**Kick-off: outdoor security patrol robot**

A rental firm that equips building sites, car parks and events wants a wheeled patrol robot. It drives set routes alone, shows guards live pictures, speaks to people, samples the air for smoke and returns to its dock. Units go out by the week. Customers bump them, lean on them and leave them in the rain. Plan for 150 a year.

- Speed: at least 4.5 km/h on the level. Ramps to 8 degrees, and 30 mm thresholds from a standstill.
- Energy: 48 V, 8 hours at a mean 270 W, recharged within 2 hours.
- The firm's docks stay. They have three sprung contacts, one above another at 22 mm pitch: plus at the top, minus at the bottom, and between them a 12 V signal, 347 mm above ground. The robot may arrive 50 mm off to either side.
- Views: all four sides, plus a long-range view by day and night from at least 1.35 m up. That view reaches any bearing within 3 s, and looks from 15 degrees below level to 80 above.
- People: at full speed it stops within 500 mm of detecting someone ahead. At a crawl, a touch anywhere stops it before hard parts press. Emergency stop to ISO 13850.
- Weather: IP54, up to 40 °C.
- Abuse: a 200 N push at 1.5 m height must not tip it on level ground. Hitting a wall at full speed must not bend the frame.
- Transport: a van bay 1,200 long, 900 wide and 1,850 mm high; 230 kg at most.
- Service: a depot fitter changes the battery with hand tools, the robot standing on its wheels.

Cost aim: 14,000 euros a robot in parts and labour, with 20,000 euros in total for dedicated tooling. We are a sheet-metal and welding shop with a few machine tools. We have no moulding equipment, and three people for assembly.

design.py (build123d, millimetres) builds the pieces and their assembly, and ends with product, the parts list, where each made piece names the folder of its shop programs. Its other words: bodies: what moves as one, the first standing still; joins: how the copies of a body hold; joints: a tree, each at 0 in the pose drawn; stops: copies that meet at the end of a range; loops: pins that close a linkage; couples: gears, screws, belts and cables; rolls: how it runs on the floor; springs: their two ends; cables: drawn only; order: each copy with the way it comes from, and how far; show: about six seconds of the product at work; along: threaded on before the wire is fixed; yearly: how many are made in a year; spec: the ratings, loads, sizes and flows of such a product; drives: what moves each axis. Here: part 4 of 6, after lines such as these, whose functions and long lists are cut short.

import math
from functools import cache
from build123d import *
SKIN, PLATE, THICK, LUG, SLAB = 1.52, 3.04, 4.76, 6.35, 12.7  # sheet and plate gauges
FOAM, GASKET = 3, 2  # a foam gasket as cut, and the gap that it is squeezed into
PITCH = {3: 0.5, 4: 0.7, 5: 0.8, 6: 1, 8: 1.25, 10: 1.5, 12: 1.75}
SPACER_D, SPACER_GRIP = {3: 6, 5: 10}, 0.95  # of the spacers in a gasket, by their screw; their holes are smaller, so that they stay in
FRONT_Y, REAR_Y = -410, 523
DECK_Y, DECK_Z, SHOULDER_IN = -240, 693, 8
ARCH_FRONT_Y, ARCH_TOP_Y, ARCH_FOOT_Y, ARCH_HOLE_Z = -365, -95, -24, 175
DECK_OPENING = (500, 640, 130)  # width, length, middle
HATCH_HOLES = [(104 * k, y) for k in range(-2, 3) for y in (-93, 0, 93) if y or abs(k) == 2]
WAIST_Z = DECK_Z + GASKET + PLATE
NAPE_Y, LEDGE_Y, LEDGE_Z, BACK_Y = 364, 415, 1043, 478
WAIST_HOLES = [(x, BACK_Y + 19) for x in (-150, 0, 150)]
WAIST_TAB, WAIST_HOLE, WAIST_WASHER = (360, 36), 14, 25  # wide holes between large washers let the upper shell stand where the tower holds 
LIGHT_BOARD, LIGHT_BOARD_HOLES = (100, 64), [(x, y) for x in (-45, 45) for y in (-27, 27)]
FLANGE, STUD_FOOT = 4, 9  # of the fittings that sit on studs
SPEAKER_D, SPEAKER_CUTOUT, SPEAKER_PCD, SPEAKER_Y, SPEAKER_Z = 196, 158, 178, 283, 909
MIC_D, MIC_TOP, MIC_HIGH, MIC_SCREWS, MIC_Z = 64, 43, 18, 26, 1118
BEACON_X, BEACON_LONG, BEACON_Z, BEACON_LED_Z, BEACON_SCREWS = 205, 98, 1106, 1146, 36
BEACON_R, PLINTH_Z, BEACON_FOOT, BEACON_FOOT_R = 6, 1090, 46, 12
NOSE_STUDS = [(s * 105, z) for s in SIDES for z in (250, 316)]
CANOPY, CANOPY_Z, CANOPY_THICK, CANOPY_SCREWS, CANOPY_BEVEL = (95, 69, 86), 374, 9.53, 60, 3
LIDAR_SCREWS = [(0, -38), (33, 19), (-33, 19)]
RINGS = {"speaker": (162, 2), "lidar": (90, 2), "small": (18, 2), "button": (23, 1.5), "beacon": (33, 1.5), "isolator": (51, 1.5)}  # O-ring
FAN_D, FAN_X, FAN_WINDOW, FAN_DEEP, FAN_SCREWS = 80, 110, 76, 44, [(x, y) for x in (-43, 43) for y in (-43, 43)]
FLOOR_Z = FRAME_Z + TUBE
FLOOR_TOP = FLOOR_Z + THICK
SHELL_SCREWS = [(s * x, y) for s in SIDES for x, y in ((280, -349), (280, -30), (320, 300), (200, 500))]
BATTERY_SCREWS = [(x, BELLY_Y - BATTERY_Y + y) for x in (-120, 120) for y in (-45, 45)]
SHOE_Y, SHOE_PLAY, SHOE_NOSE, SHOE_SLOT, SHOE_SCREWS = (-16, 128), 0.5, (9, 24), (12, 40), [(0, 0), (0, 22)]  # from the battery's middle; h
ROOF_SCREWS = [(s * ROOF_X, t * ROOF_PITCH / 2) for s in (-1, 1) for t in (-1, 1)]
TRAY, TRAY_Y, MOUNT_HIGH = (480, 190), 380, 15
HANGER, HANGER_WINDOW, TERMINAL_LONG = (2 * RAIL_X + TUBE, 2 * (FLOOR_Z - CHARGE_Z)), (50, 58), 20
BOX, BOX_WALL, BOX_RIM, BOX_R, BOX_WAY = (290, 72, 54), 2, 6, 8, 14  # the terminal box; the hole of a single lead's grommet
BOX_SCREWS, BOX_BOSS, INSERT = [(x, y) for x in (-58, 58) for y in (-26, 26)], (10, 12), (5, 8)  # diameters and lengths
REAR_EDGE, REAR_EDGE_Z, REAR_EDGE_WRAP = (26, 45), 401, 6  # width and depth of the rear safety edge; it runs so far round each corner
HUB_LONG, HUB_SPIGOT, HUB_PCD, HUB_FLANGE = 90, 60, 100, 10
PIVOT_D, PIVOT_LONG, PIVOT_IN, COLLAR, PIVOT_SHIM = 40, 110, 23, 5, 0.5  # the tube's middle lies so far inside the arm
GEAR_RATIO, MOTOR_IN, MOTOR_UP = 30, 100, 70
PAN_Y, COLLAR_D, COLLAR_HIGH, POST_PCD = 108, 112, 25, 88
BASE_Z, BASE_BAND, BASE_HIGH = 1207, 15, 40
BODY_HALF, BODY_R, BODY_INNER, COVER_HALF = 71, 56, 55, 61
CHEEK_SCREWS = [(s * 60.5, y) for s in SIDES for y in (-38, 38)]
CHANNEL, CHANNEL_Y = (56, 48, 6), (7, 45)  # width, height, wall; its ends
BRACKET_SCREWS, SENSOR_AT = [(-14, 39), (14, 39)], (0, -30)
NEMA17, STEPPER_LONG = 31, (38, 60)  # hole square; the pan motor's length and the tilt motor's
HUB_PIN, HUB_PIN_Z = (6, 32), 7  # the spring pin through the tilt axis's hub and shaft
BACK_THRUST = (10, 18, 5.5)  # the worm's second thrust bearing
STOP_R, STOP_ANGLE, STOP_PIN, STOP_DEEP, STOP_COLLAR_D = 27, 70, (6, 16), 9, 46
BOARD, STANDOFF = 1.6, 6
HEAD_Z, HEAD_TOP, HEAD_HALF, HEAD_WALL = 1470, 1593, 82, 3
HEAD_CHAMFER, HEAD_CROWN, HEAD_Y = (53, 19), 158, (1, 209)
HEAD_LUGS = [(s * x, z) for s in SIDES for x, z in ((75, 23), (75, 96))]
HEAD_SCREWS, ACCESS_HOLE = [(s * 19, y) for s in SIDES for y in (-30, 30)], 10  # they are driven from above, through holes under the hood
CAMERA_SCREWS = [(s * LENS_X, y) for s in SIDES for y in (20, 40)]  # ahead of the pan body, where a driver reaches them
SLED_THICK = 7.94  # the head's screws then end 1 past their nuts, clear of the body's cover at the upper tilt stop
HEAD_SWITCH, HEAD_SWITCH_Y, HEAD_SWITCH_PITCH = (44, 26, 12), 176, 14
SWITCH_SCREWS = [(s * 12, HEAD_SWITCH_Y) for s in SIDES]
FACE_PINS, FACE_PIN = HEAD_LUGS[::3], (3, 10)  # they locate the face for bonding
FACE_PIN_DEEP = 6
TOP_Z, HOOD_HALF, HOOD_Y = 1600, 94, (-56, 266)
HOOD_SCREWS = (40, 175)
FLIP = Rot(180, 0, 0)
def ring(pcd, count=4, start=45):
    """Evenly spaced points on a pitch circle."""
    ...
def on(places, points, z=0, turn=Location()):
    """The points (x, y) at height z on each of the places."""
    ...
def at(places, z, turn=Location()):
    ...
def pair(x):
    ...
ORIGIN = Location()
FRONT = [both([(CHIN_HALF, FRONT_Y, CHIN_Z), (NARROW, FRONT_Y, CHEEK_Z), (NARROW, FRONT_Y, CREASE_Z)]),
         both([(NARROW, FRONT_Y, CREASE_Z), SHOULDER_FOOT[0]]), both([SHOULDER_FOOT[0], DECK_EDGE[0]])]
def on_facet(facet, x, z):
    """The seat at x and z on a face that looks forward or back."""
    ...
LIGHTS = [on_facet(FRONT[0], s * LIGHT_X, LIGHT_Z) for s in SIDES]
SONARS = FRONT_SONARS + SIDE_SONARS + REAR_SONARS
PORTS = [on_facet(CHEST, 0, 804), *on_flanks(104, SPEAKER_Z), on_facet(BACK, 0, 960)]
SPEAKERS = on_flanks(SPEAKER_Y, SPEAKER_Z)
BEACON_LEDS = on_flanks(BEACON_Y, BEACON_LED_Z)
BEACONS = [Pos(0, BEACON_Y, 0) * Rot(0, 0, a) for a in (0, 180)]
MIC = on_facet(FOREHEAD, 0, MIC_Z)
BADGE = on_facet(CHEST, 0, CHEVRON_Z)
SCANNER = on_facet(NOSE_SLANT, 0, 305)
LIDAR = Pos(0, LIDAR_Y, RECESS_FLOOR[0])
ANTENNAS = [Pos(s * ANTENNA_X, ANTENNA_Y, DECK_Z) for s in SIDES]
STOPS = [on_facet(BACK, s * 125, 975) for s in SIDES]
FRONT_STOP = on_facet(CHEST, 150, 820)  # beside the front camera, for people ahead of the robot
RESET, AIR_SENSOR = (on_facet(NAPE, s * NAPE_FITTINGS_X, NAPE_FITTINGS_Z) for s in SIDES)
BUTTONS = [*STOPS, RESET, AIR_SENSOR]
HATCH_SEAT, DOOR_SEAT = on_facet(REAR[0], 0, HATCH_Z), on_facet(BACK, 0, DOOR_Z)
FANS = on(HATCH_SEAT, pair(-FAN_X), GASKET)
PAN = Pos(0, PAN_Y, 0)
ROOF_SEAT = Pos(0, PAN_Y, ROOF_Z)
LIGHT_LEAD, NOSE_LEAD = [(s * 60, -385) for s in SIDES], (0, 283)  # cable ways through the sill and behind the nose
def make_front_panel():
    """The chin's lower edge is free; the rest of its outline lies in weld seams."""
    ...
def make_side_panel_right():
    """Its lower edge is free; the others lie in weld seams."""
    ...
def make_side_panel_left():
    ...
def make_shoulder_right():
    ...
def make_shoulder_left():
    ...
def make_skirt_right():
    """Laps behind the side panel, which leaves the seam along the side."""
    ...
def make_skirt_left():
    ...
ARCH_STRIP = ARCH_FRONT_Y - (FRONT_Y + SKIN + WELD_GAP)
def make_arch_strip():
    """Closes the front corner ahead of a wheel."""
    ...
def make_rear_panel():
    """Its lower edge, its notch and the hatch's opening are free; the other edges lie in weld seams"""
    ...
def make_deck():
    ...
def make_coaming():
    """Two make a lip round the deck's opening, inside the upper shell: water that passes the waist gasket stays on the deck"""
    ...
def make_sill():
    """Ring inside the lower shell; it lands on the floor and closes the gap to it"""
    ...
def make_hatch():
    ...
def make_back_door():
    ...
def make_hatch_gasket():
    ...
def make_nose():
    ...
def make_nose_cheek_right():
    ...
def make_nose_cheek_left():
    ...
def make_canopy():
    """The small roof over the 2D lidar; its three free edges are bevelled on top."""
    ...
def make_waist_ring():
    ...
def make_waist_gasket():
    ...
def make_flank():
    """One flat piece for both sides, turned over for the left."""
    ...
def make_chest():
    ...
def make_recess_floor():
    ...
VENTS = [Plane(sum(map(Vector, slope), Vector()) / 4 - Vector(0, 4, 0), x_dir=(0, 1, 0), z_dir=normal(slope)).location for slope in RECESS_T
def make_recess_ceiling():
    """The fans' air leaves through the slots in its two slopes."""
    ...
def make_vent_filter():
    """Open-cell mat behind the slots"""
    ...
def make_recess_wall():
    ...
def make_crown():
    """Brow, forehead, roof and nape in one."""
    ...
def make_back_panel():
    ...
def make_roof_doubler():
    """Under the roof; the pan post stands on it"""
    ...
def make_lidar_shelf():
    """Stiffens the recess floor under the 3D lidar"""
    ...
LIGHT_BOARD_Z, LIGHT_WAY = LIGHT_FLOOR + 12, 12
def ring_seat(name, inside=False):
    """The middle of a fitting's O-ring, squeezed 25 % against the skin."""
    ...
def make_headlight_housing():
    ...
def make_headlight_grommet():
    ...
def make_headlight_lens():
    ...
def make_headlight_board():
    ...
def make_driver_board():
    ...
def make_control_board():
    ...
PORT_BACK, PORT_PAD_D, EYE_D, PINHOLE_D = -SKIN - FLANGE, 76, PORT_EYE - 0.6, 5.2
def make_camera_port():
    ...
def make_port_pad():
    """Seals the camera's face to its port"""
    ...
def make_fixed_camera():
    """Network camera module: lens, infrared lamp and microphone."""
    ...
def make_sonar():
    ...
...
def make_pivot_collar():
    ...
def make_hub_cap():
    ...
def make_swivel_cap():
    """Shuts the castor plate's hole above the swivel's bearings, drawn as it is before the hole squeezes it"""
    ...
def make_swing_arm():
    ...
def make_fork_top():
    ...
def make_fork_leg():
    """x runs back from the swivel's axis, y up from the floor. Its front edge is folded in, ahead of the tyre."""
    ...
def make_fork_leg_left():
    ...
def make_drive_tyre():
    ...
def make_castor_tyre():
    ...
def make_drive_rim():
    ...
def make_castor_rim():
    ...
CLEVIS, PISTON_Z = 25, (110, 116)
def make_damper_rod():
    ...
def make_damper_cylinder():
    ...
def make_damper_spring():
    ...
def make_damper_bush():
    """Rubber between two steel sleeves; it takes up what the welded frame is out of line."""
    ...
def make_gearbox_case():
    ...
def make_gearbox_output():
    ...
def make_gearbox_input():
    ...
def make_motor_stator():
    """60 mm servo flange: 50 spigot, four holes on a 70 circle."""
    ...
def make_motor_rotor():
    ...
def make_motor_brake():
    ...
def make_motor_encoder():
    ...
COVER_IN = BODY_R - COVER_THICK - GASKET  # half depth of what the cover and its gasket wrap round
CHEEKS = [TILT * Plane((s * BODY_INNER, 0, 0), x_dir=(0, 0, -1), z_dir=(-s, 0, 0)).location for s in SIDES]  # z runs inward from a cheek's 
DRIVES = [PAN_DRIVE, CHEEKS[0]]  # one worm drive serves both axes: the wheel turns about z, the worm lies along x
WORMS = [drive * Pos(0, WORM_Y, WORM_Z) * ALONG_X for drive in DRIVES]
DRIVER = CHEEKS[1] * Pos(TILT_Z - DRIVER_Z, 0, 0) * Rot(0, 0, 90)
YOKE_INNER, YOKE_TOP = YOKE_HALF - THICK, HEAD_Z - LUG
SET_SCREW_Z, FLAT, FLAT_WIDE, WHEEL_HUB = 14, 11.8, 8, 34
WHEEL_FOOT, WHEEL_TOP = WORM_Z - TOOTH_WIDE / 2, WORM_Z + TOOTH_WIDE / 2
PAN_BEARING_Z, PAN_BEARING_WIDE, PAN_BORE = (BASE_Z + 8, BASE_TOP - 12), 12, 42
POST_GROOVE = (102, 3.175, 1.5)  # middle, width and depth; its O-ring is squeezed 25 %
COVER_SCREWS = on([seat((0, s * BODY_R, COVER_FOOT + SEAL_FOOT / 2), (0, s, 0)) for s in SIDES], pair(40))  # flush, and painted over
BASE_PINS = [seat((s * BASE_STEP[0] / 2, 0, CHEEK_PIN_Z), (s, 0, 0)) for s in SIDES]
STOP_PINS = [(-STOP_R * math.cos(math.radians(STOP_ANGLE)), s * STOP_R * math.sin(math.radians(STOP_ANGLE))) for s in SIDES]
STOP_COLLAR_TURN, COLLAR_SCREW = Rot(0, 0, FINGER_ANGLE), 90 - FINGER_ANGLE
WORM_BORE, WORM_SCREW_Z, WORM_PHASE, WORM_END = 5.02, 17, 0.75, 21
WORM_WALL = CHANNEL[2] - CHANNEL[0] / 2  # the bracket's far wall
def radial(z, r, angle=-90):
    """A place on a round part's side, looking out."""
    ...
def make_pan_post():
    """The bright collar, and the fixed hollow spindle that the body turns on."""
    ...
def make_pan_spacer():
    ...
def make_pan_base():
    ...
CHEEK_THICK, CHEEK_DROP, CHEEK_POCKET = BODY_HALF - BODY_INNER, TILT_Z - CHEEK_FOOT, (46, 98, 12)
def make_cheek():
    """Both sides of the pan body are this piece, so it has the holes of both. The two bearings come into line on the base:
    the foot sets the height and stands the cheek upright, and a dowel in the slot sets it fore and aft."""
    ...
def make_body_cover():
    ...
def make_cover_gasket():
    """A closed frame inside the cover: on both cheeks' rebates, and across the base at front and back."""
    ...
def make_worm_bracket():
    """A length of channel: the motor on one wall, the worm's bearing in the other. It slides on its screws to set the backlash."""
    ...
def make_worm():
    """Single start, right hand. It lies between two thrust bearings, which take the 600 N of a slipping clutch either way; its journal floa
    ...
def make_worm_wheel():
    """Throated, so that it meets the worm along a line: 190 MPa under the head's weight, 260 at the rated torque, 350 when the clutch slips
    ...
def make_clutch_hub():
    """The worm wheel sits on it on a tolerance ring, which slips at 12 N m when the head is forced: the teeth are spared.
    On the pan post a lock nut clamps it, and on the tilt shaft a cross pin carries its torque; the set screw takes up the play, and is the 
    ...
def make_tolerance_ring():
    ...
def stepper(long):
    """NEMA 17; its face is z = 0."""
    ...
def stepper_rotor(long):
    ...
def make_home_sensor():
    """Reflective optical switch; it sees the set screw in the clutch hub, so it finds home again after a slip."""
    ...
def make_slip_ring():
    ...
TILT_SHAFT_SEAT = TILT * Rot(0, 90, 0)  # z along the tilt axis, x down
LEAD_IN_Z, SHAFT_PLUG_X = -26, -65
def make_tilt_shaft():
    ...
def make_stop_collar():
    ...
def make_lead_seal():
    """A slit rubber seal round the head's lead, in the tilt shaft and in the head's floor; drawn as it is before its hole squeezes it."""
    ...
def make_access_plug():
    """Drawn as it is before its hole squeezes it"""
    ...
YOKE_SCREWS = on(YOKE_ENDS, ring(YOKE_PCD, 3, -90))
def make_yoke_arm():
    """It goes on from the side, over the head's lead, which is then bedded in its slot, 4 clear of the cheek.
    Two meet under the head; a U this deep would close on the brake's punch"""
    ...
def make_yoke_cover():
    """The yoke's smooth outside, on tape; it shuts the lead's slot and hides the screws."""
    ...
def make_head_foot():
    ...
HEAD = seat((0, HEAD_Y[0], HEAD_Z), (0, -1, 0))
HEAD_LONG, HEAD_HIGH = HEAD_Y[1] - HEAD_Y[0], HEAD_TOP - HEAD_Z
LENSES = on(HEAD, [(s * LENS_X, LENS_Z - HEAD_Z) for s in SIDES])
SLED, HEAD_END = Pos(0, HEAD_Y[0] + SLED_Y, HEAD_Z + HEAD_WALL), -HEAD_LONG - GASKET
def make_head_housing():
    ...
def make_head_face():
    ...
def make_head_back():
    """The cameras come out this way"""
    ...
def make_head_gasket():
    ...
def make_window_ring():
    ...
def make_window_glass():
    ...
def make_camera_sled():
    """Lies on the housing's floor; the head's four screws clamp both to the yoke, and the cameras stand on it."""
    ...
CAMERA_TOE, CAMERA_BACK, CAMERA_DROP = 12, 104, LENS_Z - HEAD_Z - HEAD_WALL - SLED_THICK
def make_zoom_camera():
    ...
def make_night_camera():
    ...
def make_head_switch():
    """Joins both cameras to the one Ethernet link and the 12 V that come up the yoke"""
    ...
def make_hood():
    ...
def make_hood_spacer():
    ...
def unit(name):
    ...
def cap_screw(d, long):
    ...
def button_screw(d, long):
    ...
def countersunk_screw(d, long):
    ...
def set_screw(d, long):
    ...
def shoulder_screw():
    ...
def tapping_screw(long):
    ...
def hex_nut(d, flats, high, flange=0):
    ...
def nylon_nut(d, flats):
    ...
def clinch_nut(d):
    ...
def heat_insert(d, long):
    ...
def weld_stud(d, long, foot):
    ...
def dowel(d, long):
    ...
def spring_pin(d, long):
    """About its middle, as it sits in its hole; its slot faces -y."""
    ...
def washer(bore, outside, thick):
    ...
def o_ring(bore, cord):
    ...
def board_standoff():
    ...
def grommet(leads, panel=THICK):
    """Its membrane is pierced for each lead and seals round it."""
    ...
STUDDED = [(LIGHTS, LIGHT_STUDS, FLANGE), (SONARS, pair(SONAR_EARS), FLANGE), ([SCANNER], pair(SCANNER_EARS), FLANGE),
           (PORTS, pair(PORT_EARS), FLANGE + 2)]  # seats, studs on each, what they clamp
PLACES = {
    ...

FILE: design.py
    "Skirt right": [ORIGIN],
    "Skirt left": [ORIGIN],
    "Rear panel": [ORIGIN],
    "Rear safety edge": [Pos(0, 0, REAR_EDGE_Z)],
    "Deck": [ORIGIN],
    "Coaming": [Pos(0, DECK_OPENING[2], DECK_Z) * Rot(0, 0, a) for a in (0, 180)],
    "Arch strip": [Pos(0, ARCH_FRONT_Y - ARCH_STRIP / 2, 0) * Rot(0, 0, a) for a in (0, 180)],
    "Sill": [Pos(0, 0, FLOOR_TOP)],
    "Sill grommet right": on(ORIGIN, LIGHT_LEAD[:1], FLOOR_TOP),
    "Sill grommet left": on(ORIGIN, LIGHT_LEAD[1:], FLOOR_TOP),
    "Sill nut": on(ORIGIN, SHELL_SCREWS, FLOOR_TOP + PLATE),
    "Shell screw": on(ORIGIN, SHELL_SCREWS, FLOOR_Z, FLIP),
    "Clinch nut": on([HATCH_SEAT, DOOR_SEAT], HATCH_HOLES, -SKIN, FLIP) + on(ORIGIN, WAIST_HOLES, DECK_Z - SKIN, FLIP),
    "Gasket spacer": on([HATCH_SEAT, DOOR_SEAT], HATCH_HOLES),
    "Hatch gasket": [HATCH_SEAT, DOOR_SEAT],
    "Hatch": at(HATCH_SEAT, GASKET),
    "Back door": at(DOOR_SEAT, GASKET),
    "Hatch screw": on([HATCH_SEAT, DOOR_SEAT], HATCH_HOLES, GASKET + PLATE),
    "Nose": [ORIGIN],
    "Nose cheek right": [ORIGIN],
    "Nose cheek left": [ORIGIN],
    "Canopy": [Pos(0, FRONT_Y, CANOPY_Z - CANOPY_THICK / 2)],
    "Canopy screw": on(on_facet(FRONT[0], 0, CANOPY_Z), pair(CANOPY_SCREWS), -SKIN, FLIP),
    "Scanner": [SCANNER],
    "Headlight housing": LIGHTS,
    "Headlight board": at(LIGHTS, LIGHT_BOARD_Z),
    "Headlight screw": on(LIGHTS, LIGHT_BOARD_HOLES, LIGHT_BOARD_Z + BOARD),
    "Headlight grommet": LIGHTS,
    "Headlight lens": at(LIGHTS, -SKIN),
    "Sonar": SONARS,
    "Sonar pad": at(SONARS, -SKIN - FOAM),
    "Small ring": at([*ANTENNAS, MIC], ring_seat("small")),
    "Antenna": ANTENNAS,
    "Antenna nut": at(ANTENNAS, -SKIN, FLIP),
    "Stud": [p for seats, points, _ in STUDDED for p in on(seats, points, -SKIN, FLIP)],
    "Nose stud": [on_facet(FRONT[0], *p) * FLIP for p in NOSE_STUDS],
    "Stud nut": [p for seats, points, thick in STUDDED for p in on(seats, points, -SKIN - thick, FLIP)] + [on_facet(FRONT[0], *p) * Pos(0, 0, -SKIN) * FLIP for p in NOSE_STUDS],
    # upper shell
    "Waist gasket": [Pos(0, 0, DECK_Z)],
    "Waist ring": [Pos(0, 0, DECK_Z + GASKET)],
    "Waist washer": on(ORIGIN, WAIST_HOLES, DECK_Z) + on(ORIGIN, WAIST_HOLES, WAIST_Z),
    "Waist screw": on(ORIGIN, WAIST_HOLES, WAIST_Z + GASKET),
    "Flank": [ORIGIN, SPEAKERS[1] * Pos(0, 0, -SKIN) * Rot(0, 180, 0) * SPEAKERS[0].inverse()],
    "Chest": [ORIGIN],
    "Recess floor": [ORIGIN],
    "Recess wall": [ORIGIN],
    "Recess ceiling": [ORIGIN],
    "Crown": [ORIGIN],
    "Back panel": [ORIGIN],
    "Roof doubler": at(ROOF_SEAT, -SKIN - THICK),
    "Lidar shelf": at(LIDAR, -SKIN - PLATE),
    "Vent filter": at(VENTS, -SKIN - FOAM),
    "Roof washer": on(ROOF_SEAT, ROOF_SCREWS),
    "Roof screw": on(ROOF_SEAT, ROOF_SCREWS, 1),
    "Lidar ring": at(LIDAR, ring_seat("lidar")),
    "Lidar base": [LIDAR],
    "Lidar window": [LIDAR],
    "Lidar cap": [LIDAR],
    "Lidar screw": on(LIDAR, LIDAR_SCREWS, -SKIN - PLATE, FLIP),
    "Camera port": PORTS,
    "Port pad": at(PORTS, PORT_BACK),
    "Fixed camera": PORTS,
    "Speaker ring": at(SPEAKERS, ring_seat("speaker")),
    "Speaker": SPEAKERS,
    "Speaker nut": on(SPEAKERS, ring(SPEAKER_PCD, start=0), -SKIN, FLIP),
    "Speaker screw": on(SPEAKERS, ring(SPEAKER_PCD, start=0), 4),
    "Microphone": [MIC],
    "Microphone bezel": [MIC],
    "Microphone nut": on(MIC, pair(MIC_SCREWS), -SKIN, FLIP),
    "Microphone screw": on(MIC, pair(MIC_SCREWS), 3),
    "Beacon lens": BEACONS,
    "Beacon plinth": BEACONS,
    "Beacon foot": [Pos(0, NAPE_Y - BEACON_FOOT / 2, 0) * Rot(0, 0, a) for a in (0, 180)],
    "Beacon ring": at(BEACON_LEDS, ring_seat("beacon", True)),
    "Beacon lamp": BEACON_LEDS,
    "Beacon screw": on(BEACON_LEDS, pair(BEACON_SCREWS), -SKIN - 2, FLIP),
    "Chevron bezel": [BADGE],
    "Upper chevron": [BADGE],
    "Lower chevron": [BADGE],
    "Button ring": at([*BUTTONS, RELEASE, FRONT_STOP], ring_seat("button")),
    "Stop button": [*STOPS, FRONT_STOP],
    "Reset button": [RESET],
    "Stop nut": at(BUTTONS, -SKIN, FLIP) + at(RELEASE, -THICK, FLIP) + at(FRONT_STOP, -SKIN, FLIP),
    "Fan": FANS,
    "Fan screw": on(FANS, FAN_SCREWS, PLATE),
    # pan-tilt unit
    "Pan post": [PAN],
    "Post ring": at(ROOF_SEAT, POST_GROOVE[2] / 2),
    "Post screw": on(ROOF_SEAT, ring(POST_PCD), -SKIN - THICK, FLIP),
    "Slip ring": [ROOF_SEAT],
    "Slip ring screw": on(ROOF_SEAT, pair(19), -2.4, FLIP),
    "Pan base": [PAN],
    "Pan seal": [PAN * Pos(0, 0, BASE_Z + 7) * FLIP],
    "Pan bearing inner": [PAN * Pos(0, 0, z) for z in PAN_BEARING_Z],
    "Pan bearing outer": [PAN * Pos(0, 0, z) for z in PAN_BEARING_Z],
    "Tilt bearing inner": at(CHEEKS, -7),
    "Tilt bearing outer": at(CHEEKS, -7),
    "Pan spacer": [PAN],
    "Clutch hub": DRIVES,
    "Tolerance ring": at(DRIVES, WHEEL_FOOT),
    "Worm wheel": DRIVES,
    "Hub set screw": [drive * radial(SET_SCREW_Z, FLAT + 5) for drive in DRIVES],
    "Hub pin": [DRIVES[1] * radial(HUB_PIN_Z, 0, 180)],
    "Worm bracket": DRIVES,
    "Bracket screw": on(DRIVES, BRACKET_SCREWS, CHANNEL[2]),
    "Worm": WORMS,
    "Worm set screw": [worm * radial(WORM_SCREW_Z, 2 + 4, 90) for worm in WORMS],
    "Worm bearing inner": at(WORMS, 1 - CHANNEL[0] / 2),
    "Worm bearing outer": at(WORMS, 1 - CHANNEL[0] / 2),
    "Worm shim": at(WORMS, WORM_END),
    "Thrust race": at(WORMS, WORM_END + 1),
    "Thrust seat": at(WORMS, WORM_END + 3.6),
    "Back thrust seat": at(WORMS, WORM_WALL),
    "Back thrust race": at(WORMS, WORM_WALL + 1.7),
    "Pan stepper": at(WORMS[0], CHANNEL[0] / 2),
    "Pan rotor": at(WORMS[0], CHANNEL[0] / 2),
    "Tilt stepper": at(WORMS[1], CHANNEL[0] / 2),
    "Tilt rotor": at(WORMS[1], CHANNEL[0] / 2),
    "Stepper screw": on(WORMS, ring(NEMA17 * math.sqrt(2)), CHANNEL[0] / 2 - CHANNEL[2], FLIP),
    "Home sensor": on(DRIVES, [SENSOR_AT]),
    "Sensor screw": on(DRIVES, [SENSOR_AT], 2),
    "Cheek": CHEEKS,
    "Cheek pin": [PAN * p for p in at(BASE_PINS, -STOP_DEEP)],
    "Cheek screw": on(PAN, CHEEK_SCREWS, BASE_Z + 5, FLIP),
    "Tilt seal": at(CHEEKS, 5 - CHEEK_THICK, FLIP),
    "Stop pin": on(CHEEKS[1], STOP_PINS, -STOP_DEEP),
    "Driver board": [DRIVER * Pos(0, 0, STANDOFF)],
    "Tilt shaft": [TILT_SHAFT_SEAT],
    "Shaft plug": at(TILT_SHAFT_SEAT, SHAFT_PLUG_X),
    "Stop collar": [CHEEKS[1] * STOP_COLLAR_TURN],
    "Collar set screw": [CHEEKS[1] * STOP_COLLAR_TURN * radial(SET_SCREW_Z, FLAT + 10, COLLAR_SCREW)],
    "Stop finger": [CHEEKS[1] * STOP_COLLAR_TURN * radial(5, (STOP_COLLAR_D - STOP_PIN[1]) / 2, 0)],
    "Body cover": [PAN],
    "Cover gasket": [PAN],
    "Cover spacer": [PAN * p for p in at(COVER_SCREWS, COVER_IN - BODY_R)],
    "Cover screw": [PAN * p for p in COVER_SCREWS],
    "Yoke arm": [PAN, PAN * Rot(0, 0, 180)],
    "Yoke screw": [PAN * p for p in YOKE_SCREWS],
    "Yoke nut": on(PAN, HEAD_SCREWS, YOKE_TOP - THICK, FLIP),
    "Yoke cover": [PAN, PAN * Rot(0, 0, 180)],
    "Head foot": [PAN * Pos(0, 0, YOKE_TOP)],
    "Head housing": [HEAD],
    "Head screw": on(PAN, HEAD_SCREWS, HEAD_Z + HEAD_WALL + SLED_THICK),
    "Access plug": on(PAN, HEAD_SCREWS, HEAD_TOP - 0.5),
    "Head plug": at(PAN, HEAD_Z - 1),
    "Camera sled": [SLED],
    "Head face": [HEAD],
    "Face pin": on(HEAD, FACE_PINS, -FACE_PIN_DEEP),
    "Window ring": at(LENSES, 0, FLIP),
    "Window glass": at(LENSES, 0, FLIP),
    "Zoom camera": LENSES[:1],
    "Night camera": LENSES[1:],
    "Head switch": [Pos(0, HEAD_Y[0] + HEAD_SWITCH_Y, HEAD_Z + HEAD_WALL + SLED_THICK)],
    "Camera screw": on(Pos(0, HEAD_Y[0]), CAMERA_SCREWS + SWITCH_SCREWS, HEAD_Z, FLIP),
    "Head gasket": at(HEAD, -HEAD_LONG - FOAM),
    "Back spacer": on(HEAD, HEAD_LUGS, HEAD_END),
    "Head back": at(HEAD, HEAD_END - PLATE),
    "Back screw": on(HEAD, HEAD_LUGS, HEAD_END - PLATE, FLIP),
    "Hood": [ORIGIN],
    "Hood spacer": on(ORIGIN, [(0, HEAD_Y[0] + y) for y in HOOD_SCREWS], HEAD_TOP),
    "Hood screw": on(ORIGIN, [(0, HEAD_Y[0] + y) for y in HOOD_SCREWS], TOP_Z),
}


def copies(name, piece):
    return [place * piece for place in PLACES[name]]


if __name__ == "__main__":
    assembly = Compound(children=[
        *copies("Main rail", make_main_rail()),  # Main rail
        *copies("Cross tube", make_cross_tube()),  # Cross tube
        *copies("Frame post", make_frame_post()),  # Frame post
        *copies("Low rail", make_low_rail()),  # Low rail
        *copies("Spine", make_spine()),  # Spine
        *copies("Front beam", make_front_beam()),  # Front beam
        *copies("Low beam", make_low_beam()),  # Low beam
        *copies("Runner", make_runner()),  # Runner
        *copies("Runner tie", make_runner_tie()),  # Runner tie
        *copies("Pivot lug", make_pivot_lug()),  # Pivot lug
        *copies("Damper lug", make_damper_lug()),  # Damper lug
        *copies("Castor plate", make_castor_plate()),  # Castor plate
        *copies("Charge hanger", make_charge_hanger()),  # Charge hanger
        *copies("Floor", make_floor()),  # Floor
        *copies("Motor grommet", grommet("motor")),  # Motor grommet
        *copies("Battery grommet", grommet("battery")),  # Battery grommet
        *copies("Charge grommet", grommet("charge")),  # Charge grommet
        *copies("Signal grommet", grommet("signal")),  # Signal grommet
        *copies("Wheel guard", make_wheel_guard()),  # Wheel guard
        *copies("Guard screw", button_screw(4, 6)),  # Guard screw
        *copies("Bumper", make_bumper()),  # Bumper
        *copies("Bumper strut", make_bumper_strut()),  # Bumper strut
        *copies("Bumper plug", make_bumper_plug()),  # Bumper plug
        *copies("Lead sleeve", make_lead_sleeve()),  # Lead sleeve
        *copies("Safety edge", make_safety_edge()),  # Safety edge
        *copies("Bumper screw", cap_screw(6, 12)),  # Bumper screw
        *copies("Hub housing", make_hub_housing()),  # Hub housing
        *copies("Hub bearing inner", bearing_ring("6205", False)),  # Hub bearing inner
        *copies("Hub bearing outer", bearing_ring("6205", True)),  # Hub bearing outer
        *copies("Hub spacer", make_hub_spacer()),  # Hub spacer
        *copies("Hub seal", lip_seal(32, 52, 7)),  # Hub seal
        *copies("Lock nut", make_lock_nut()),  # Lock nut
        *copies("Axle", make_axle()),  # Axle
        *copies("Key", make_key()),  # Key
        *copies("Castor stem", make_castor_stem()),  # Castor stem
        *copies("Swivel cap", make_swivel_cap()),  # Swivel cap
        *copies("Swing arm", make_swing_arm()),  # Swing arm
        *copies("Pivot tube", make_pivot_tube()),  # Pivot tube
        *copies("Small bearing inner", bearing_ring("6001", False)),  # Small bearing inner
        *copies("Small bearing outer", bearing_ring("6001", True)),  # Small bearing outer
        *copies("Pivot spacer", make_pivot_spacer()),  # Pivot spacer
        *copies("Castor spacer", make_castor_spacer()),  # Castor spacer
        *copies("Pivot collar", make_pivot_collar()),  # Pivot collar
        *copies("Pivot shim", washer(12.1, 18, PIVOT_SHIM)),  # Pivot shim
        *copies("Pivot bolt", cap_screw(12, 150)),  # Pivot bolt
        *copies("Castor bolt", cap_screw(12, 100)),  # Castor bolt
        *copies("Pivot nut", nylon_nut(12, 18)),  # Pivot nut
        *copies("Hub screw", cap_screw(6, 30)),  # Hub screw
        *copies("Swivel screw", cap_screw(6, 20)),  # Swivel screw
        *copies("Gearbox case", make_gearbox_case()),  # Gearbox case
        *copies("Gearbox output", make_gearbox_output()),  # Gearbox output
        *copies("Gearbox input", make_gearbox_input()),  # Gearbox input
        *copies("Motor stator", make_motor_stator()),  # Motor stator
        *copies("Motor rotor", make_motor_rotor()),  # Motor rotor
        *copies("Motor brake", make_motor_brake()),  # Motor brake
        *copies("Motor encoder", make_motor_encoder()),  # Motor encoder
        *copies("Motor screw", cap_screw(4, 16)),  # Motor screw
        *copies("Damper rod", make_damper_rod()),  # Damper rod
        *copies("Damper cylinder", make_damper_cylinder()),  # Damper cylinder
        *copies("Damper spring", make_damper_spring()),  # Damper spring
        *copies("Damper bush", make_damper_bush()),  # Damper bush
        *copies("Damper pin", shoulder_screw()),  # Damper pin
        *copies("Damper nut", nylon_nut(8, 13)),  # Damper nut
        *copies("Drive rim", make_drive_rim()),  # Drive rim
        *copies("Drive tyre", make_drive_tyre()),  # Drive tyre
        *copies("Wheel screw", cap_screw(10, 20)),  # Wheel screw
        *copies("Hub cap", make_hub_cap()),  # Hub cap
        *copies("Cap ring", o_ring(124, 2)),  # Cap ring
        *copies("Fork top", make_fork_top()),  # Fork top
        *copies("Fork leg", make_fork_leg()),  # Fork leg
        *copies("Fork leg left", make_fork_leg_left()),  # Fork leg left
        *copies("Fork screw", cap_screw(8, 16)),  # Fork screw
        *copies("Castor rim", make_castor_rim()),  # Castor rim
        *copies("Castor tyre", make_castor_tyre()),  # Castor tyre
        *copies("Belly plate", make_belly_plate()),  # Belly plate
        *copies("Battery", make_battery()),  # Battery
        *copies("Battery shoe", make_battery_shoe()),  # Battery shoe
        *copies("Shoe screw", button_screw(8, 25)),  # Shoe screw
        *copies("Battery stop screw", cap_screw(8, 30)),  # Battery stop screw
        *copies("Battery screw", button_screw(8, 12)),  # Battery screw
        *copies("Belly screw", button_screw(5, 8)),  # Belly screw
        *copies("Charge block", make_charge_block()),  # Charge block
        *copies("Block gasket", make_block_gasket()),  # Block gasket
        *copies("Charge strip", make_charge_strip()),  # Charge strip
        *copies("Strip screw", button_screw(5, 12)),  # Strip screw
        *copies("Terminal post", make_terminal_post()),  # Terminal post
        *copies("Terminal screw", button_screw(5, 8)),  # Terminal screw
        *copies("Isolator", make_isolator()),  # Isolator
        *copies("Isolator ring", o_ring(*RINGS["isolator"])),  # Isolator ring
        *copies("Isolator screw", button_screw(4, 8)),  # Isolator screw
        *copies("Release switch", make_release_switch()),  # Release switch
        *copies("Block screw", cap_screw(5, 16)),  # Block screw
        *copies("Terminal box", make_terminal_box()),  # Terminal box
        *copies("Box gasket", make_box_gasket()),  # Box gasket
        *copies("Box insert", heat_insert(4, INSERT[1])),  # Box insert
        *copies("Box screw", countersunk_screw(4, 12)),  # Box screw
        *copies("Isolator grommet", lead_grommet(8)),  # Isolator grommet
        *copies("Release grommet", lead_grommet(4)),  # Release grommet
        *copies("Strip grommet", grommet("charge", BOX_WALL)),  # Strip grommet
        *copies("Tower shim", make_tower_shim()),  # Tower shim
        *copies("Tower foot", make_tower_foot()),  # Tower foot
        *copies("Tower post", make_tower_post()),  # Tower post
        *copies("Tower tie", make_tower_tie()),  # Tower tie
        *copies("Lower shelf", make_lower_shelf()),  # Lower shelf
        *copies("Upper shelf", make_upper_shelf()),  # Upper shelf
        *copies("Tower top", make_tower_top()),  # Tower top
        *copies("Tower bolt", cap_screw(8, 25)),  # Tower bolt
        *copies("Tower nut", nylon_nut(8, 13)),  # Tower nut
        *copies("Tray mount", make_tray_mount()),  # Tray mount
        *copies("Tray", make_tray()),  # Tray
        *copies("Tray screw", button_screw(4, 10)),  # Tray screw
        *copies("Servo drive", unit("Servo drive")),  # Servo drive
        *copies("Main fuse", unit("Main fuse")),  # Main fuse
        *copies("Drive contactor", unit("Drive contactor")),  # Drive contactor
        *copies("Power block", unit("Power block")),  # Power block
        *copies("Fuse block", unit("Fuse block")),  # Fuse block
        *copies("Charge contactor", unit("Charge contactor")),  # Charge contactor
        *copies("Converter 24 V", unit("Converter 24 V")),  # Converter 24 V
        *copies("Converter 12 V", unit("Converter 12 V")),  # Converter 12 V
        *copies("Safety relay", unit("Safety relay")),  # Safety relay
        *copies("Slope switch", unit("Slope switch")),  # Slope switch
        *copies("Brake release", unit("Brake release")),  # Brake release
        *copies("Navigation computer", unit("Navigation computer")),  # Navigation computer
        *copies("Video recorder", unit("Video recorder")),  # Video recorder
        *copies("Network switch", unit("Network switch")),  # Network switch
        *copies("Router", unit("Router")),  # Router
        *copies("Amplifier", unit("Amplifier")),  # Amplifier
        *copies("Air sensor", make_air_sensor()),  # Air sensor
        *copies("Unit screw", button_screw(4, 8)),  # Unit screw
        *copies("Computer screw", button_screw(4, 10)),  # Computer screw
        *copies("Control board", make_control_board()),  # Control board
        *copies("Standoff", board_standoff()),  # Standoff
        *copies("Board screw", button_screw(3, 6)),  # Board screw
        *copies("Front panel", make_front_panel()),  # Front panel
        *copies("Side panel right", make_side_panel_right()),  # Side panel right
        *copies("Side panel left", make_side_panel_left()),  # Side panel left
        *copies("Shoulder right", make_shoulder_right()),  # Shoulder right
        *copies("Shoulder left", make_shoulder_left()),  # Shoulder left
        *copies("Skirt right", make_skirt_right()),  # Skirt right
        *copies("Skirt left", make_skirt_left()),  # Skirt left
        *copies("Rear panel", make_rear_panel()),  # Rear panel
        *copies("Rear safety edge", make_rear_edge()),  # Rear safety edge
        *copies("Deck", make_deck()),  # Deck
        *copies("Coaming", make_coaming()),  # Coaming
        *copies("Arch strip", make_arch_strip()),  # Arch strip
        *copies("Sill", make_sill()),  # Sill
        *copies("Sill grommet right", grommet("right", PLATE)),  # Sill grommet right
        *copies("Sill grommet left", grommet("left", PLATE)),  # Sill grommet left
        *copies("Sill nut", clinch_nut(6)),  # Sill nut
        *copies("Shell screw", cap_screw(6, 12)),  # Shell screw
        *copies("Clinch nut", clinch_nut(5)),  # Clinch nut
        *copies("Gasket spacer", washer(5.3, SPACER_D[5], GASKET)),  # Gasket spacer
        *copies("Hatch gasket", make_hatch_gasket()),  # Hatch gasket
        *copies("Hatch", make_hatch()),  # Hatch
        *copies("Back door", make_back_door()),  # Back door
        *copies("Hatch screw", button_screw(5, 10)),  # Hatch screw
        *copies("Nose", make_nose()),  # Nose
        *copies("Nose cheek right", make_nose_cheek_right()),  # Nose cheek right
        *copies("Nose cheek left", make_nose_cheek_left()),  # Nose cheek left
        *copies("Canopy", make_canopy()),  # Canopy
        *copies("Canopy screw", cap_screw(4, 12)),  # Canopy screw
        *copies("Scanner", make_scanner()),  # Scanner
        *copies("Headlight housing", make_headlight_housing()),  # Headlight housing
        *copies("Headlight board", make_headlight_board()),  # Headlight board
        *copies("Headlight screw", tapping_screw(9.5)),  # Headlight screw
        *copies("Headlight grommet", make_headlight_grommet()),  # Headlight grommet
        *copies("Headlight lens", make_headlight_lens()),  # Headlight lens
        *copies("Sonar", make_sonar()),  # Sonar
        *copies("Sonar pad", make_sonar_pad()),  # Sonar pad
        *copies("Small ring", o_ring(*RINGS["small"])),  # Small ring
        *copies("Antenna", make_antenna()),  # Antenna
        *copies("Antenna nut", hex_nut(16, 19, 2.8)),  # Antenna nut
        *copies("Stud", weld_stud(4, 13, STUD_FOOT)),  # Stud
        *copies("Nose stud", weld_stud(4, 12, 5.5)),  # Nose stud
        *copies("Stud nut", hex_nut(4, 7, 4.6, 10)),  # Stud nut
        *copies("Waist gasket", make_waist_gasket()),  # Waist gasket
        *copies("Waist ring", make_waist_ring()),  # Waist ring
        *copies("Waist washer", washer(5.3, WAIST_WASHER, GASKET)),  # Waist washer
        *copies("Waist screw", button_screw(5, 12)),  # Waist screw
        *copies("Flank", make_flank()),  # Flank
        *copies("Chest", make_chest()),  # Chest
        *copies("Recess floor", make_recess_floor()),  # Recess floor
        *copies("Recess wall", make_recess_wall()),  # Recess wall
        *copies("Recess ceiling", make_recess_ceiling()),  # Recess ceiling
        *copies("Crown", make_crown()),  # Crown
        *copies("Back panel", make_back_panel()),  # Back panel
        *copies("Roof doubler", make_roof_doubler()),  # Roof doubler
        *copies("Lidar shelf", make_lidar_shelf()),  # Lidar shelf
        *copies("Vent filter", make_vent_filter()),  # Vent filter
        *copies("Roof washer", washer(6.7, 11, 1)),  # Roof washer
        *copies("Roof screw", button_screw(6, 25)),  # Roof screw
        *copies("Lidar ring", o_ring(*RINGS["lidar"])),  # Lidar ring
        *copies("Lidar base", make_lidar_base()),  # Lidar base
        *copies("Lidar window", make_lidar_window()),  # Lidar window
        *copies("Lidar cap", make_lidar_cap()),  # Lidar cap
        *copies("Lidar screw", cap_screw(4, 12)),  # Lidar screw
        *copies("Camera port", make_camera_port()),  # Camera port
        *copies("Port pad", make_port_pad()),  # Port pad
        *copies("Fixed camera", make_fixed_camera()),  # Fixed camera
        *copies("Speaker ring", o_ring(*RINGS["speaker"])),  # Speaker ring
        *copies("Speaker", make_speaker()),  # Speaker
        *copies("Speaker nut", clinch_nut(4)),  # Speaker nut
        *copies("Speaker screw", button_screw(4, 10)),  # Speaker screw
        *copies("Microphone", make_microphone()),  # Microphone
        *copies("Microphone bezel", make_microphone_bezel()),  # Microphone bezel
        *copies("Microphone nut", clinch_nut(3)),  # Microphone nut
        *copies("Microphone screw", cap_screw(3, 8)),  # Microphone screw
        *copies("Beacon lens", make_beacon_lens()),  # Beacon lens
        *copies("Beacon plinth", make_beacon_plinth()),  # Beacon plinth
        *copies("Beacon foot", make_beacon_foot()),  # Beacon foot
        *copies("Beacon ring", o_ring(*RINGS["beacon"])),  # Beacon ring
        *copies("Beacon lamp", make_beacon_lamp()),  # Beacon lamp
        *copies("Beacon screw", tapping_screw(9.5)),  # Beacon screw
        *copies("Chevron bezel", make_chevron_bezel()),  # Chevron bezel
        *copies("Upper chevron", make_upper_chevron()),  # Upper chevron
        *copies("Lower chevron", make_lower_chevron()),  # Lower chevron
        *copies("Button ring", o_ring(*RINGS["button"])),  # Button ring
        *copies("Stop button", make_stop_button()),  # Stop button
        *copies("Reset button", make_reset_button()),  # Reset button

        *copies("Stop nut", hex_nut(22, 27, 6)),  # Stop nut
        *copies("Fan", make_fan()),  # Fan
        *copies("Fan screw", button_screw(4, 10)),  # Fan screw
        *copies("Pan post", make_pan_post()),  # Pan post
        *copies("Post ring", o_ring(100, 2)),  # Post ring
        *copies("Post screw", cap_screw(6, 16)),  # Post screw
        *copies("Slip ring", make_slip_ring()),  # Slip ring
        *copies("Slip ring screw", cap_screw(3, 8)),  # Slip ring screw
        *copies("Pan base", make_pan_base()),  # Pan base
        *copies("Pan seal", lip_seal(30, 47, 7)),  # Pan seal
        *copies("Pan bearing inner", bearing_ring("6005", False)),  # Pan bearing inner
        *copies("Pan bearing outer", bearing_ring("6005", True)),  # Pan bearing outer
        *copies("Tilt bearing inner", bearing_ring("6805", False)),  # Tilt bearing inner
        *copies("Tilt bearing outer", bearing_ring("6805", True)),  # Tilt bearing outer
        *copies("Pan spacer", make_pan_spacer()),  # Pan spacer
        *copies("Clutch hub", make_clutch_hub()),  # Clutch hub
        *copies("Tolerance ring", make_tolerance_ring()),  # Tolerance ring
        *copies("Worm wheel", make_worm_wheel()),  # Worm wheel
        *copies("Hub set screw", set_screw(4, 5)),  # Hub set screw
        *copies("Hub pin", spring_pin(*HUB_PIN)),  # Hub pin
        *copies("Worm bracket", make_worm_bracket()),  # Worm bracket
        *copies("Bracket screw", cap_screw(4, 14)),  # Bracket screw
        *copies("Worm", make_worm()),  # Worm
        *copies("Worm set screw", set_screw(3, 4)),  # Worm set screw
        *copies("Worm bearing inner", bearing_ring("625", False)),  # Worm bearing inner
        *copies("Worm bearing outer", bearing_ring("625", True)),  # Worm bearing outer
        *copies("Worm shim", washer(5.1, 10, 1)),  # Worm shim
        *copies("Thrust race", washer(5, 11.8, 2.6)),  # Thrust race
        *copies("Thrust seat", washer(5.2, 12, 1.4)),  # Thrust seat
        *copies("Back thrust seat", washer(BACK_THRUST[0] + 0.2, BACK_THRUST[1], 1.7)),  # Back thrust seat
        *copies("Back thrust race", washer(BACK_THRUST[0], BACK_THRUST[1] - 0.2, BACK_THRUST[2] - 1.7)),  # Back thrust race
        *copies("Pan stepper", stepper(STEPPER_LONG[0])),  # Pan stepper
        *copies("Pan rotor", stepper_rotor(STEPPER_LONG[0])),  # Pan rotor
        *copies("Tilt stepper", stepper(STEPPER_LONG[1])),  # Tilt stepper
        *copies("Tilt rotor", stepper_rotor(STEPPER_LONG[1])),  # Tilt rotor
        *copies("Stepper screw", cap_screw(3, 10)),  # Stepper screw
        *copies("Home sensor", make_home_sensor()),  # Home sensor
        *copies("Sensor screw", cap_screw(3, 8)),  # Sensor screw
        *copies("Cheek", make_cheek()),  # Cheek
        *copies("Cheek pin", dowel(*STOP_PIN)),  # Cheek pin
        *copies("Cheek screw", cap_screw(4, 20)),  # Cheek screw
        *copies("Tilt seal", lip_seal(25, 37, 5)),  # Tilt seal
        *copies("Stop pin", dowel(*STOP_PIN)),  # Stop pin
        *copies("Driver board", make_driver_board()),  # Driver board
        *copies("Tilt shaft", make_tilt_shaft()),  # Tilt shaft
        *copies("Shaft plug", make_lead_seal()),  # Shaft plug
        *copies("Stop collar", make_stop_collar()),  # Stop collar
        *copies("Collar set screw", set_screw(6, 10)),  # Collar set screw
        *copies("Stop finger", dowel(*STOP_PIN)),  # Stop finger
        *copies("Body cover", make_body_cover()),  # Body cover
        *copies("Cover gasket", make_cover_gasket()),  # Cover gasket
        *copies("Cover spacer", washer(3.2, SPACER_D[3], GASKET)),  # Cover spacer
        *copies("Cover screw", countersunk_screw(3, 12)),  # Cover screw
        *copies("Yoke arm", make_yoke_arm()),  # Yoke arm
        *copies("Yoke screw", countersunk_screw(4, 12)),  # Yoke screw
        *copies("Yoke nut", clinch_nut(5)),  # Yoke nut
        *copies("Yoke cover", make_yoke_cover()),  # Yoke cover
        *copies("Head foot", make_head_foot()),  # Head foot
        *copies("Head housing", make_head_housing()),  # Head housing
        *copies("Head screw", cap_screw(5, 25)),  # Head screw
        *copies("Access plug", make_access_plug()),  # Access plug
        *copies("Head plug", make_lead_seal()),  # Head plug
        *copies("Camera sled", make_camera_sled()),  # Camera sled
        *copies("Head face", make_head_face()),  # Head face
        *copies("Face pin", dowel(*FACE_PIN)),  # Face pin
        *copies("Window ring", make_window_ring()),  # Window ring
        *copies("Window glass", make_window_glass()),  # Window glass
        *copies("Zoom camera", make_zoom_camera()),  # Zoom camera
        *copies("Night camera", make_night_camera()),  # Night camera
        *copies("Head switch", make_head_switch()),  # Head switch
        *copies("Camera screw", countersunk_screw(3, 16)),  # Camera screw
        *copies("Head gasket", make_head_gasket()),  # Head gasket
        *copies("Back spacer", washer(3.2, SPACER_D[3], GASKET)),  # Back spacer
        *copies("Head back", make_head_back()),  # Head back
        *copies("Back screw", button_screw(3, 12)),  # Back screw
        *copies("Hood", make_hood()),  # Hood
        *copies("Hood spacer", make_hood_spacer()),  # Hood spacer
        *copies("Hood screw", button_screw(4, 14)),  # Hood screw
    ])


# ================================================================ the product
S235, DC01, C45, FREE_CUTTING = "mild steel S235", "steel DC01", "steel C45", "free-cutting steel 11SMnPb30"
AL6061, AL5052 = "aluminium 6061-T6", "aluminium 5052-H32"
WHITE, BLACK, ZINC = "white paint", "black paint", "zinc steel"
GEARBOX = "right-angle planetary gearbox size 80, 30:1, keyed hollow output 20"
SERVO = "brushless servo motor 60 mm, 48 V 400 W, 1.27 N m, 3000 rpm, with 24 V 2 N m brake and 2500-line encoder"
DAMPER = "coil-over damper with clevis ends, 190 long, 45 stroke, 12 N/mm, with preload collar and bump stop"
DRIVE_WHEEL, CASTOR_WHEEL = "wheel 290 x 90, block-tread solid tyre on a cast rim", "wheel 210 x 64, block-tread solid tyre on a cast rim"
LIDAR_3D = "16-channel 3D lidar, 120 m, 12 V 9 W, Ethernet, with two sockets in its base"
STEPPERS = "hybrid stepper, 42 square x 38, 1.2 A, 0.36 N m, with side socket", "hybrid stepper, 42 square x 60, 2 A, 0.7 N m, with side socket"
THRUST, DOWEL = "thrust ball bearing F5-12M, 5 x 12 x 4", "hardened dowel pin 6 m6 x 16, steel, ISO 8734"
THRUST_10, LEAD_SEAL = "thrust ball bearing F10-18M, 10 x 18 x 5.5", "slit rubber cable seal for a 10 bore, 10 long, lead 3"


def made(folder, material, finish, threads=None):
    return {"folder": folder, "material": material, "finish": finish, **({"threads": threads} if threads else {})}


def bought(name, material=None, finish=None, grams=None, threads=None):
    return {key: value for key, value in dict(bought=name, material=material, finish=finish, grams=grams, threads=threads).items() if value}


def thread(d, start, end, male=False, pitch=None):
    return {"male": male, "d": d, "pitch": pitch or PITCH[d], "from": start, "to": end}


def tapped(d, points, z, deep):
    return [thread(d, (x, y, z), (x, y, z + deep)) for x, y in points]


CAMERA_THREADS = [thread(3, (0, -CAMERA_DROP, -y), (0, 8 - CAMERA_DROP, -y)) for _, y in CAMERA_SCREWS[:2]]
PANEL_THREAD = [thread(22, (0, 0, 0), (0, 0, -14), True, 1.5)]
pieces = {
    "Main rail": made("main_rail", S235, BLACK),
    "Cross tube": made("cross_tube", S235, BLACK),
    "Frame post": made("frame_post", S235, BLACK),
    "Low rail": made("low_rail", S235, BLACK),
    "Spine": made("spine", S235, BLACK),
    "Front beam": made("front_beam", S235, BLACK),
    "Low beam": made("low_beam", S235, BLACK),
    "Runner": made("runner", S235, BLACK),
    "Runner tie": made("runner_tie", S235, BLACK),
    "Pivot lug": made("pivot_lug", S235, BLACK),
    "Damper lug": made("damper_lug", S235, BLACK),
    "Castor plate": made("castor_plate", S235, BLACK),
    "Charge hanger": made("charge_hanger", S235, BLACK),
    "Floor": made("floor", S235, BLACK),
    "Motor grommet": bought(f"membrane grommet for a 26 hole, leads {MOTOR_LEAD} and 5", "rubber EPDM", "black rubber", 4),
    "Battery grommet": bought("membrane grommet for a 26 hole, lead 8", "rubber EPDM", "black rubber", 4),
    "Charge grommet": bought("membrane grommet for a 26 hole, leads 5, 5 and 3", "rubber EPDM", "black rubber", 4),
    "Signal grommet": bought("membrane grommet for a 26 hole, leads 4 and 4", "rubber EPDM", "black rubber", 4),
    "Wheel guard": made("wheel_guard", DC01, WHITE),
    "Guard screw": bought("ISO7380 M4x6", finish=ZINC),
    "Bumper": made("bumper", S235, BLACK),
    "Bumper strut": made("bumper_strut", S235, BLACK),
    "Bumper plug": bought("round tube plug 25 x 2", "rubber EPDM", "black rubber", 7),
    "Lead sleeve": bought("rubber cable sleeve 3.2 x 5.3 x 26", "rubber EPDM", "black rubber", 0.5),
    "Safety edge": bought("safety edge, hollow rubber profile 28 x 41 for a 25 tube, 25 overtravel, 740 long, 8k2 end resistor", "rubber EPDM", "black rubber", 230),
    "Bumper screw": bought("ISO4762 M6x12", finish=ZINC),
    "Hub housing": made("hub_housing", AL6061, "anodised aluminium"),
    "Hub bearing inner": bought("BEARING 6205"),
    "Hub bearing outer": bought("BEARING 6205"),
    "Hub spacer": made("hub_spacer", FREE_CUTTING, ZINC),
    "Hub seal": bought("rotary shaft seal 32 x 52 x 7, type A, nbr", "rubber", "black rubber", 20),
    "Lock nut": bought("KM5 lock nut M25x1.5, self-locking", "steel C45", "steel", 25, [thread(25, (0, 0, 0), (0, 0, NUT_HIGH), pitch=1.5)]),
    "Axle": made("axle", C45, ZINC, [thread(25, (0, 0, THREAD_Z[0]), (0, 0, THREAD_Z[1]), True, 1.5)]),
    "Key": bought("parallel key 6 x 6 x 28, DIN 6885 A", "steel C45", "steel", 8),
    "Castor stem": made("castor_stem", C45, ZINC, [thread(25, (0, 0, THREAD_Z[0]), (0, 0, THREAD_Z[1]), True, 1.5)]),
    "Swivel cap": bought("push-in grease cap for a 60 bore", "rubber NBR", "black rubber", 14),
    "Swing arm": made("swing_arm", "structural steel S355", BLACK),
    "Pivot tube": made("pivot_tube", S235, BLACK),
    "Small bearing inner": bought("BEARING 6001"),
    "Small bearing outer": bought("BEARING 6001"),
    "Pivot spacer": made("pivot_spacer", FREE_CUTTING, ZINC),
    "Castor spacer": made("castor_spacer", FREE_CUTTING, ZINC),
    "Pivot collar": made("pivot_collar", FREE_CUTTING, ZINC),
    "Pivot shim": bought("shim ring 12 x 18 x 0.5, DIN 988, as many as fill the gap to the lug", "steel DC01", "steel", 0.6),
    "Pivot bolt": bought("ISO4762 M12x150", finish=ZINC),
    "Castor bolt": bought("ISO4762 M12x100", finish=ZINC),
    "Pivot nut": bought("ISO7040 M12"),
    "Hub screw": bought("ISO4762 M6x30", finish=ZINC),
    "Swivel screw": bought("ISO4762 M6x20", finish=ZINC),
    "Gearbox case": bought(GEARBOX, "aluminium 6061-T6", "black paint", 2300, tapped(6, ring(HUB_PCD), -SLAB, -12)
                           + [thread(4, (x, MOTOR_UP, y - MOTOR_IN), (x, MOTOR_UP - 10, y - MOTOR_IN)) for x, y in ring(70)]),
    "Gearbox output": bought(GEARBOX, "alloy steel 42CrMo4", "steel", 600),
    "Gearbox input": bought(GEARBOX, "alloy steel 42CrMo4", "steel", 200),
    "Motor stator": bought(SERVO, "aluminium 6061-T6", "black paint", 1000),
    "Motor rotor": bought(SERVO, "steel C45", "steel", 400),
    "Motor brake": bought(SERVO, "steel C45", "dark grey paint", 450),
    "Motor encoder": bought(SERVO, "PA6-GF30", "black plastic", 80),
    "Motor screw": bought("ISO4762 M4x16", finish=ZINC),
    "Damper rod": bought(DAMPER, "steel C45", "chrome", 170),
    "Damper cylinder": bought(DAMPER, "aluminium 6061-T6", "black paint", 220),
    "Damper spring": bought(DAMPER, "spring steel", "#c0281e paint", 220),
    "Damper bush": bought("bonded rubber bush 10 x 20 x 17 with steel sleeves", "rubber NR", "black rubber", 16),
    "Damper pin": bought("shoulder screw 10 x 25, M8, ISO 7379", "alloy steel 42CrMo4", "blackened steel", 28, [thread(8, (0, 0, -CLEVIS), (0, 0, -CLEVIS - 13), True)]),
    "Damper nut": bought("ISO7040 M8"),
    "Drive rim": bought(DRIVE_WHEEL, "aluminium A356", "polished aluminium", 1800),
    "Drive tyre": bought(DRIVE_WHEEL, "rubber NR", "black rubber", 3200),
    "Wheel screw": bought("ISO4762 M10x20", finish=ZINC),
    "Hub cap": made("hub_cap", AL6061, "polished aluminium"),
    "Cap ring": bought("ORING 124x2"),
    "Fork top": made("fork_top", S235, ZINC),
    "Fork leg": made("fork_leg", S235, ZINC),
    "Fork leg left": made("fork_leg_left", S235, ZINC),
    "Fork screw": bought("ISO4762 M8x16", finish=ZINC),
    "Castor rim": bought(CASTOR_WHEEL, "aluminium A356", "polished aluminium", 1100),
    "Castor tyre": bought(CASTOR_WHEEL, "rubber NR", "black rubber", 1100),
    "Belly plate": made("belly_plate", S235, BLACK),
    "Battery": bought("LiFePO4 battery 48 V 50 Ah in a sealed steel case, with protection board, CAN gauge, fuse and thermistors", "steel DC01", "#24407a paint", 26000, tapped(8, BATTERY_SCREWS + SHOE_SCREWS, 0, 14)),
    "Battery shoe": made("battery_shoe", AL5052, "aluminium"),
    "Shoe screw": bought("ISO7380 M8x25", finish=ZINC),
    "Battery stop screw": bought("ISO4762 M8x30", finish=ZINC),
    "Battery screw": bought("ISO7380 M8x12", finish=ZINC),
    "Belly screw": bought("ISO7380 M5x8", finish=ZINC),
    "Charge block": made("charge_block", "acetal (POM)", "black plastic"),
    "Block gasket": made("block_gasket", "foam", "black foam"),
    "Charge strip": made("charge_strip", "copper", "nickel"),
    "Strip screw": bought("ISO7380 M5x12", finish=ZINC),
    "Terminal post": bought("hexagon standoff M5 x 20 + 6, male and female", "brass C360", "brass", 9,
                            [thread(5, (0, 0, 0), (0, 0, -6), True), thread(5, (0, 0, TERMINAL_LONG), (0, 0, TERMINAL_LONG - 10))]),
    "Terminal screw": bought("ISO7380 M5x8", finish=ZINC),
    "Isolator": bought("battery isolator switch 48 V 100 A, panel mount, IP66", "PA6-GF30", "#c0281e plastic", 200),
    "Isolator ring": bought("ORING 51x1.5"),
    "Isolator screw": bought("ISO7380 M4x8", finish=ZINC),
    "Release switch": bought("key switch 22 mm, two positions, IP66", "PA6", "black plastic", 60, PANEL_THREAD),
    "Block screw": bought("ISO4762 M5x16", finish=ZINC),
    "Terminal box": made("terminal_box", "PA12", "black plastic"),
    "Box gasket": made("box_gasket", "foam", "black foam"),
    "Box insert": bought("INSERT M4x8"),
    "Box screw": bought("ISO10642 M4x12", finish=ZINC),
    "Isolator grommet": bought("sealing grommet for a 14 hole, lead 8, 2 wall", "rubber EPDM", "black rubber", 1),
    "Release grommet": bought("sealing grommet for a 14 hole, lead 4, 2 wall", "rubber EPDM", "black rubber", 1),
    "Strip grommet": bought("membrane grommet for a 26 hole, leads 5, 5 and 3, 2 wall", "rubber EPDM", "black rubber", 4),
    "Tower shim": made("tower_shim", S235, ZINC),
    "Tower foot": made("tower_foot", S235, BLACK),
    "Tower post": made("tower_post", S235, BLACK),
    "Tower tie": made("tower_tie", S235, BLACK),
    "Lower shelf": made("lower_shelf", S235, BLACK),
    "Upper shelf": made("upper_shelf", S235, BLACK),
    "Tower top": made("tower_top", S235, BLACK),
    "Tower bolt": bought("ISO4762 M8x25", finish=ZINC),
    "Tower nut": bought("ISO7040 M8"),
    "Tray mount": bought("rubber buffer mount 15 x 15 M4, stud 10 mm and tapped hole", "rubber NR", "black rubber", 7,
                         [thread(4, (0, 0, 0), (0, 0, -10), True), thread(4, (0, 0, MOUNT_HIGH), (0, 0, MOUNT_HIGH - 6))]),
    "Tray": made("tray", AL5052, "aluminium"),
    "Tray screw": bought("ISO7380 M4x10", finish=ZINC),
    "Servo drive": bought("dual servo drive 48 V, 2 x 12 A, 30 A peak, CAN, with safe stop 1, safe limits of speed and torque, brake chopper and resistor, tested brake outputs and a release input", "aluminium 6063-T6", "black paint", 1100),
    "Main fuse": bought("fuse holder with 58 V 60 A fuse", "PC-ABS V0", "black plastic", 90),
    "Drive contactor": bought("DC contactor 48 V 100 A with precharge, 24 V coil", "PC-ABS V0", "dark grey plastic", 380),
    "Power block": bought("two-pole power distribution block 60 V 100 A, with fused branches", "PC-ABS V0", "black plastic", 220),
    "Fuse block": bought("blade fuse block 12 V, 8 ways, with negative bus", "PC-ABS V0", "black plastic", 180),
    "Charge contactor": bought("single-pole DC contactor 48 V 50 A, 12 V coil, with auxiliary contact", "PC-ABS V0", "dark grey plastic", 350),
    "Converter 24 V": bought("DC-DC converter 48 V to 24 V 6 A, fused", "aluminium 6063-T6", "aluminium", 320),
    "Converter 12 V": bought("DC-DC converter 48 V to 12 V 20 A, fused", "aluminium 6063-T6", "aluminium", 340),
    "Safety relay": bought("configurable two-channel safety relay 24 V with inputs for stop buttons, two safety edges, lidar field and slope switch, monitored reset, instant and delayed 6 A contacts", "PC-ABS V0", "#e8c020 plastic", 380),
    "Slope switch": bought("two-channel safety inclination switch 24 V, two axes, gyro-compensated, set to 2 degrees", "aluminium 6063-T6", "#e8c020 paint", 150),
    "Brake release": bought("brake release unit with standby battery 24 V 2 Ah NiMH and its charger", "PC-ABS V0", "dark grey plastic", 750),
    "Navigation computer": bought("fanless industrial computer 12 V 40 W with CAN and inertial unit", "aluminium 6063-T6", "dark grey paint", 1600),
    "Video recorder": bought("fanless video analysis computer and recorder 12 V 35 W, 2 TB", "aluminium 6063-T6", "dark grey paint", 1700),
    "Network switch": bought("Ethernet switch with PoE, 10 ports, 12 V", "aluminium 6063-T6", "#24407a paint", 450),
    "Router": bought("Wi-Fi router 12 V 6 W", "aluminium 6063-T6", "black paint", 250),
    "Amplifier": bought("audio amplifier 12 V, 2 x 20 W, with microphone input", "aluminium 6063-T6", "aluminium", 240),
    "Air sensor": bought("outdoor air sensor in a radiation shield, 12 V, RS-485: temperature, humidity, smoke, PM2.5 and PM10", "ASA", "white plastic", 150, PANEL_THREAD),
    "Unit screw": bought("ISO7380 M4x8", finish=ZINC),
    "Computer screw": bought("ISO7380 M4x10", finish=ZINC),
    "Control board": made("control_board", "FR4", "green"),
    "Standoff": bought("hexagon standoff M3 x 6, male and female", "brass C360", "brass", 1.3,
                       [thread(3, (0, 0, 0), (0, 0, -6), True), thread(3, (0, 0, STANDOFF), (0, 0, 1))]),
    "Board screw": bought("ISO7380 M3x6", finish=ZINC),
    "Front panel": made("front_panel", DC01, WHITE),
    "Side panel right": made("side_panel_right", DC01, WHITE),
    "Side panel left": made("side_panel_left", DC01, WHITE),
    "Shoulder right": made("shoulder_right", DC01, WHITE),
    "Shoulder left": made("shoulder_left", DC01, WHITE),
    "Skirt right": made("skirt_right", DC01, WHITE),
    "Skirt left": made("skirt_left", DC01, WHITE),
    "Rear panel": made("rear_panel", DC01, WHITE),
    "Rear safety edge": bought("safety edge, self-adhesive hollow rubber profile 26 x 45, 41 overtravel, 630 long, mitred ends, 8k2 end resistor", "rubber EPDM", "black rubber", 205),
    "Deck": made("deck", DC01, WHITE),
    "Coaming": made("coaming", DC01, WHITE),
    "Arch strip": made("arch_strip", DC01, WHITE),
    "Sill": made("sill", S235, WHITE),
    "Sill grommet right": bought("membrane grommet for a 26 hole, leads 4, 4 and 3", "rubber EPDM", "black rubber", 4),
    "Sill grommet left": bought("membrane grommet for a 26 hole, leads 4 and 5", "rubber EPDM", "black rubber", 4),
    "Sill nut": bought("CLINCH M6"),
    "Shell screw": bought("ISO4762 M6x12", finish=ZINC),
    "Clinch nut": bought("CLINCH M5"),
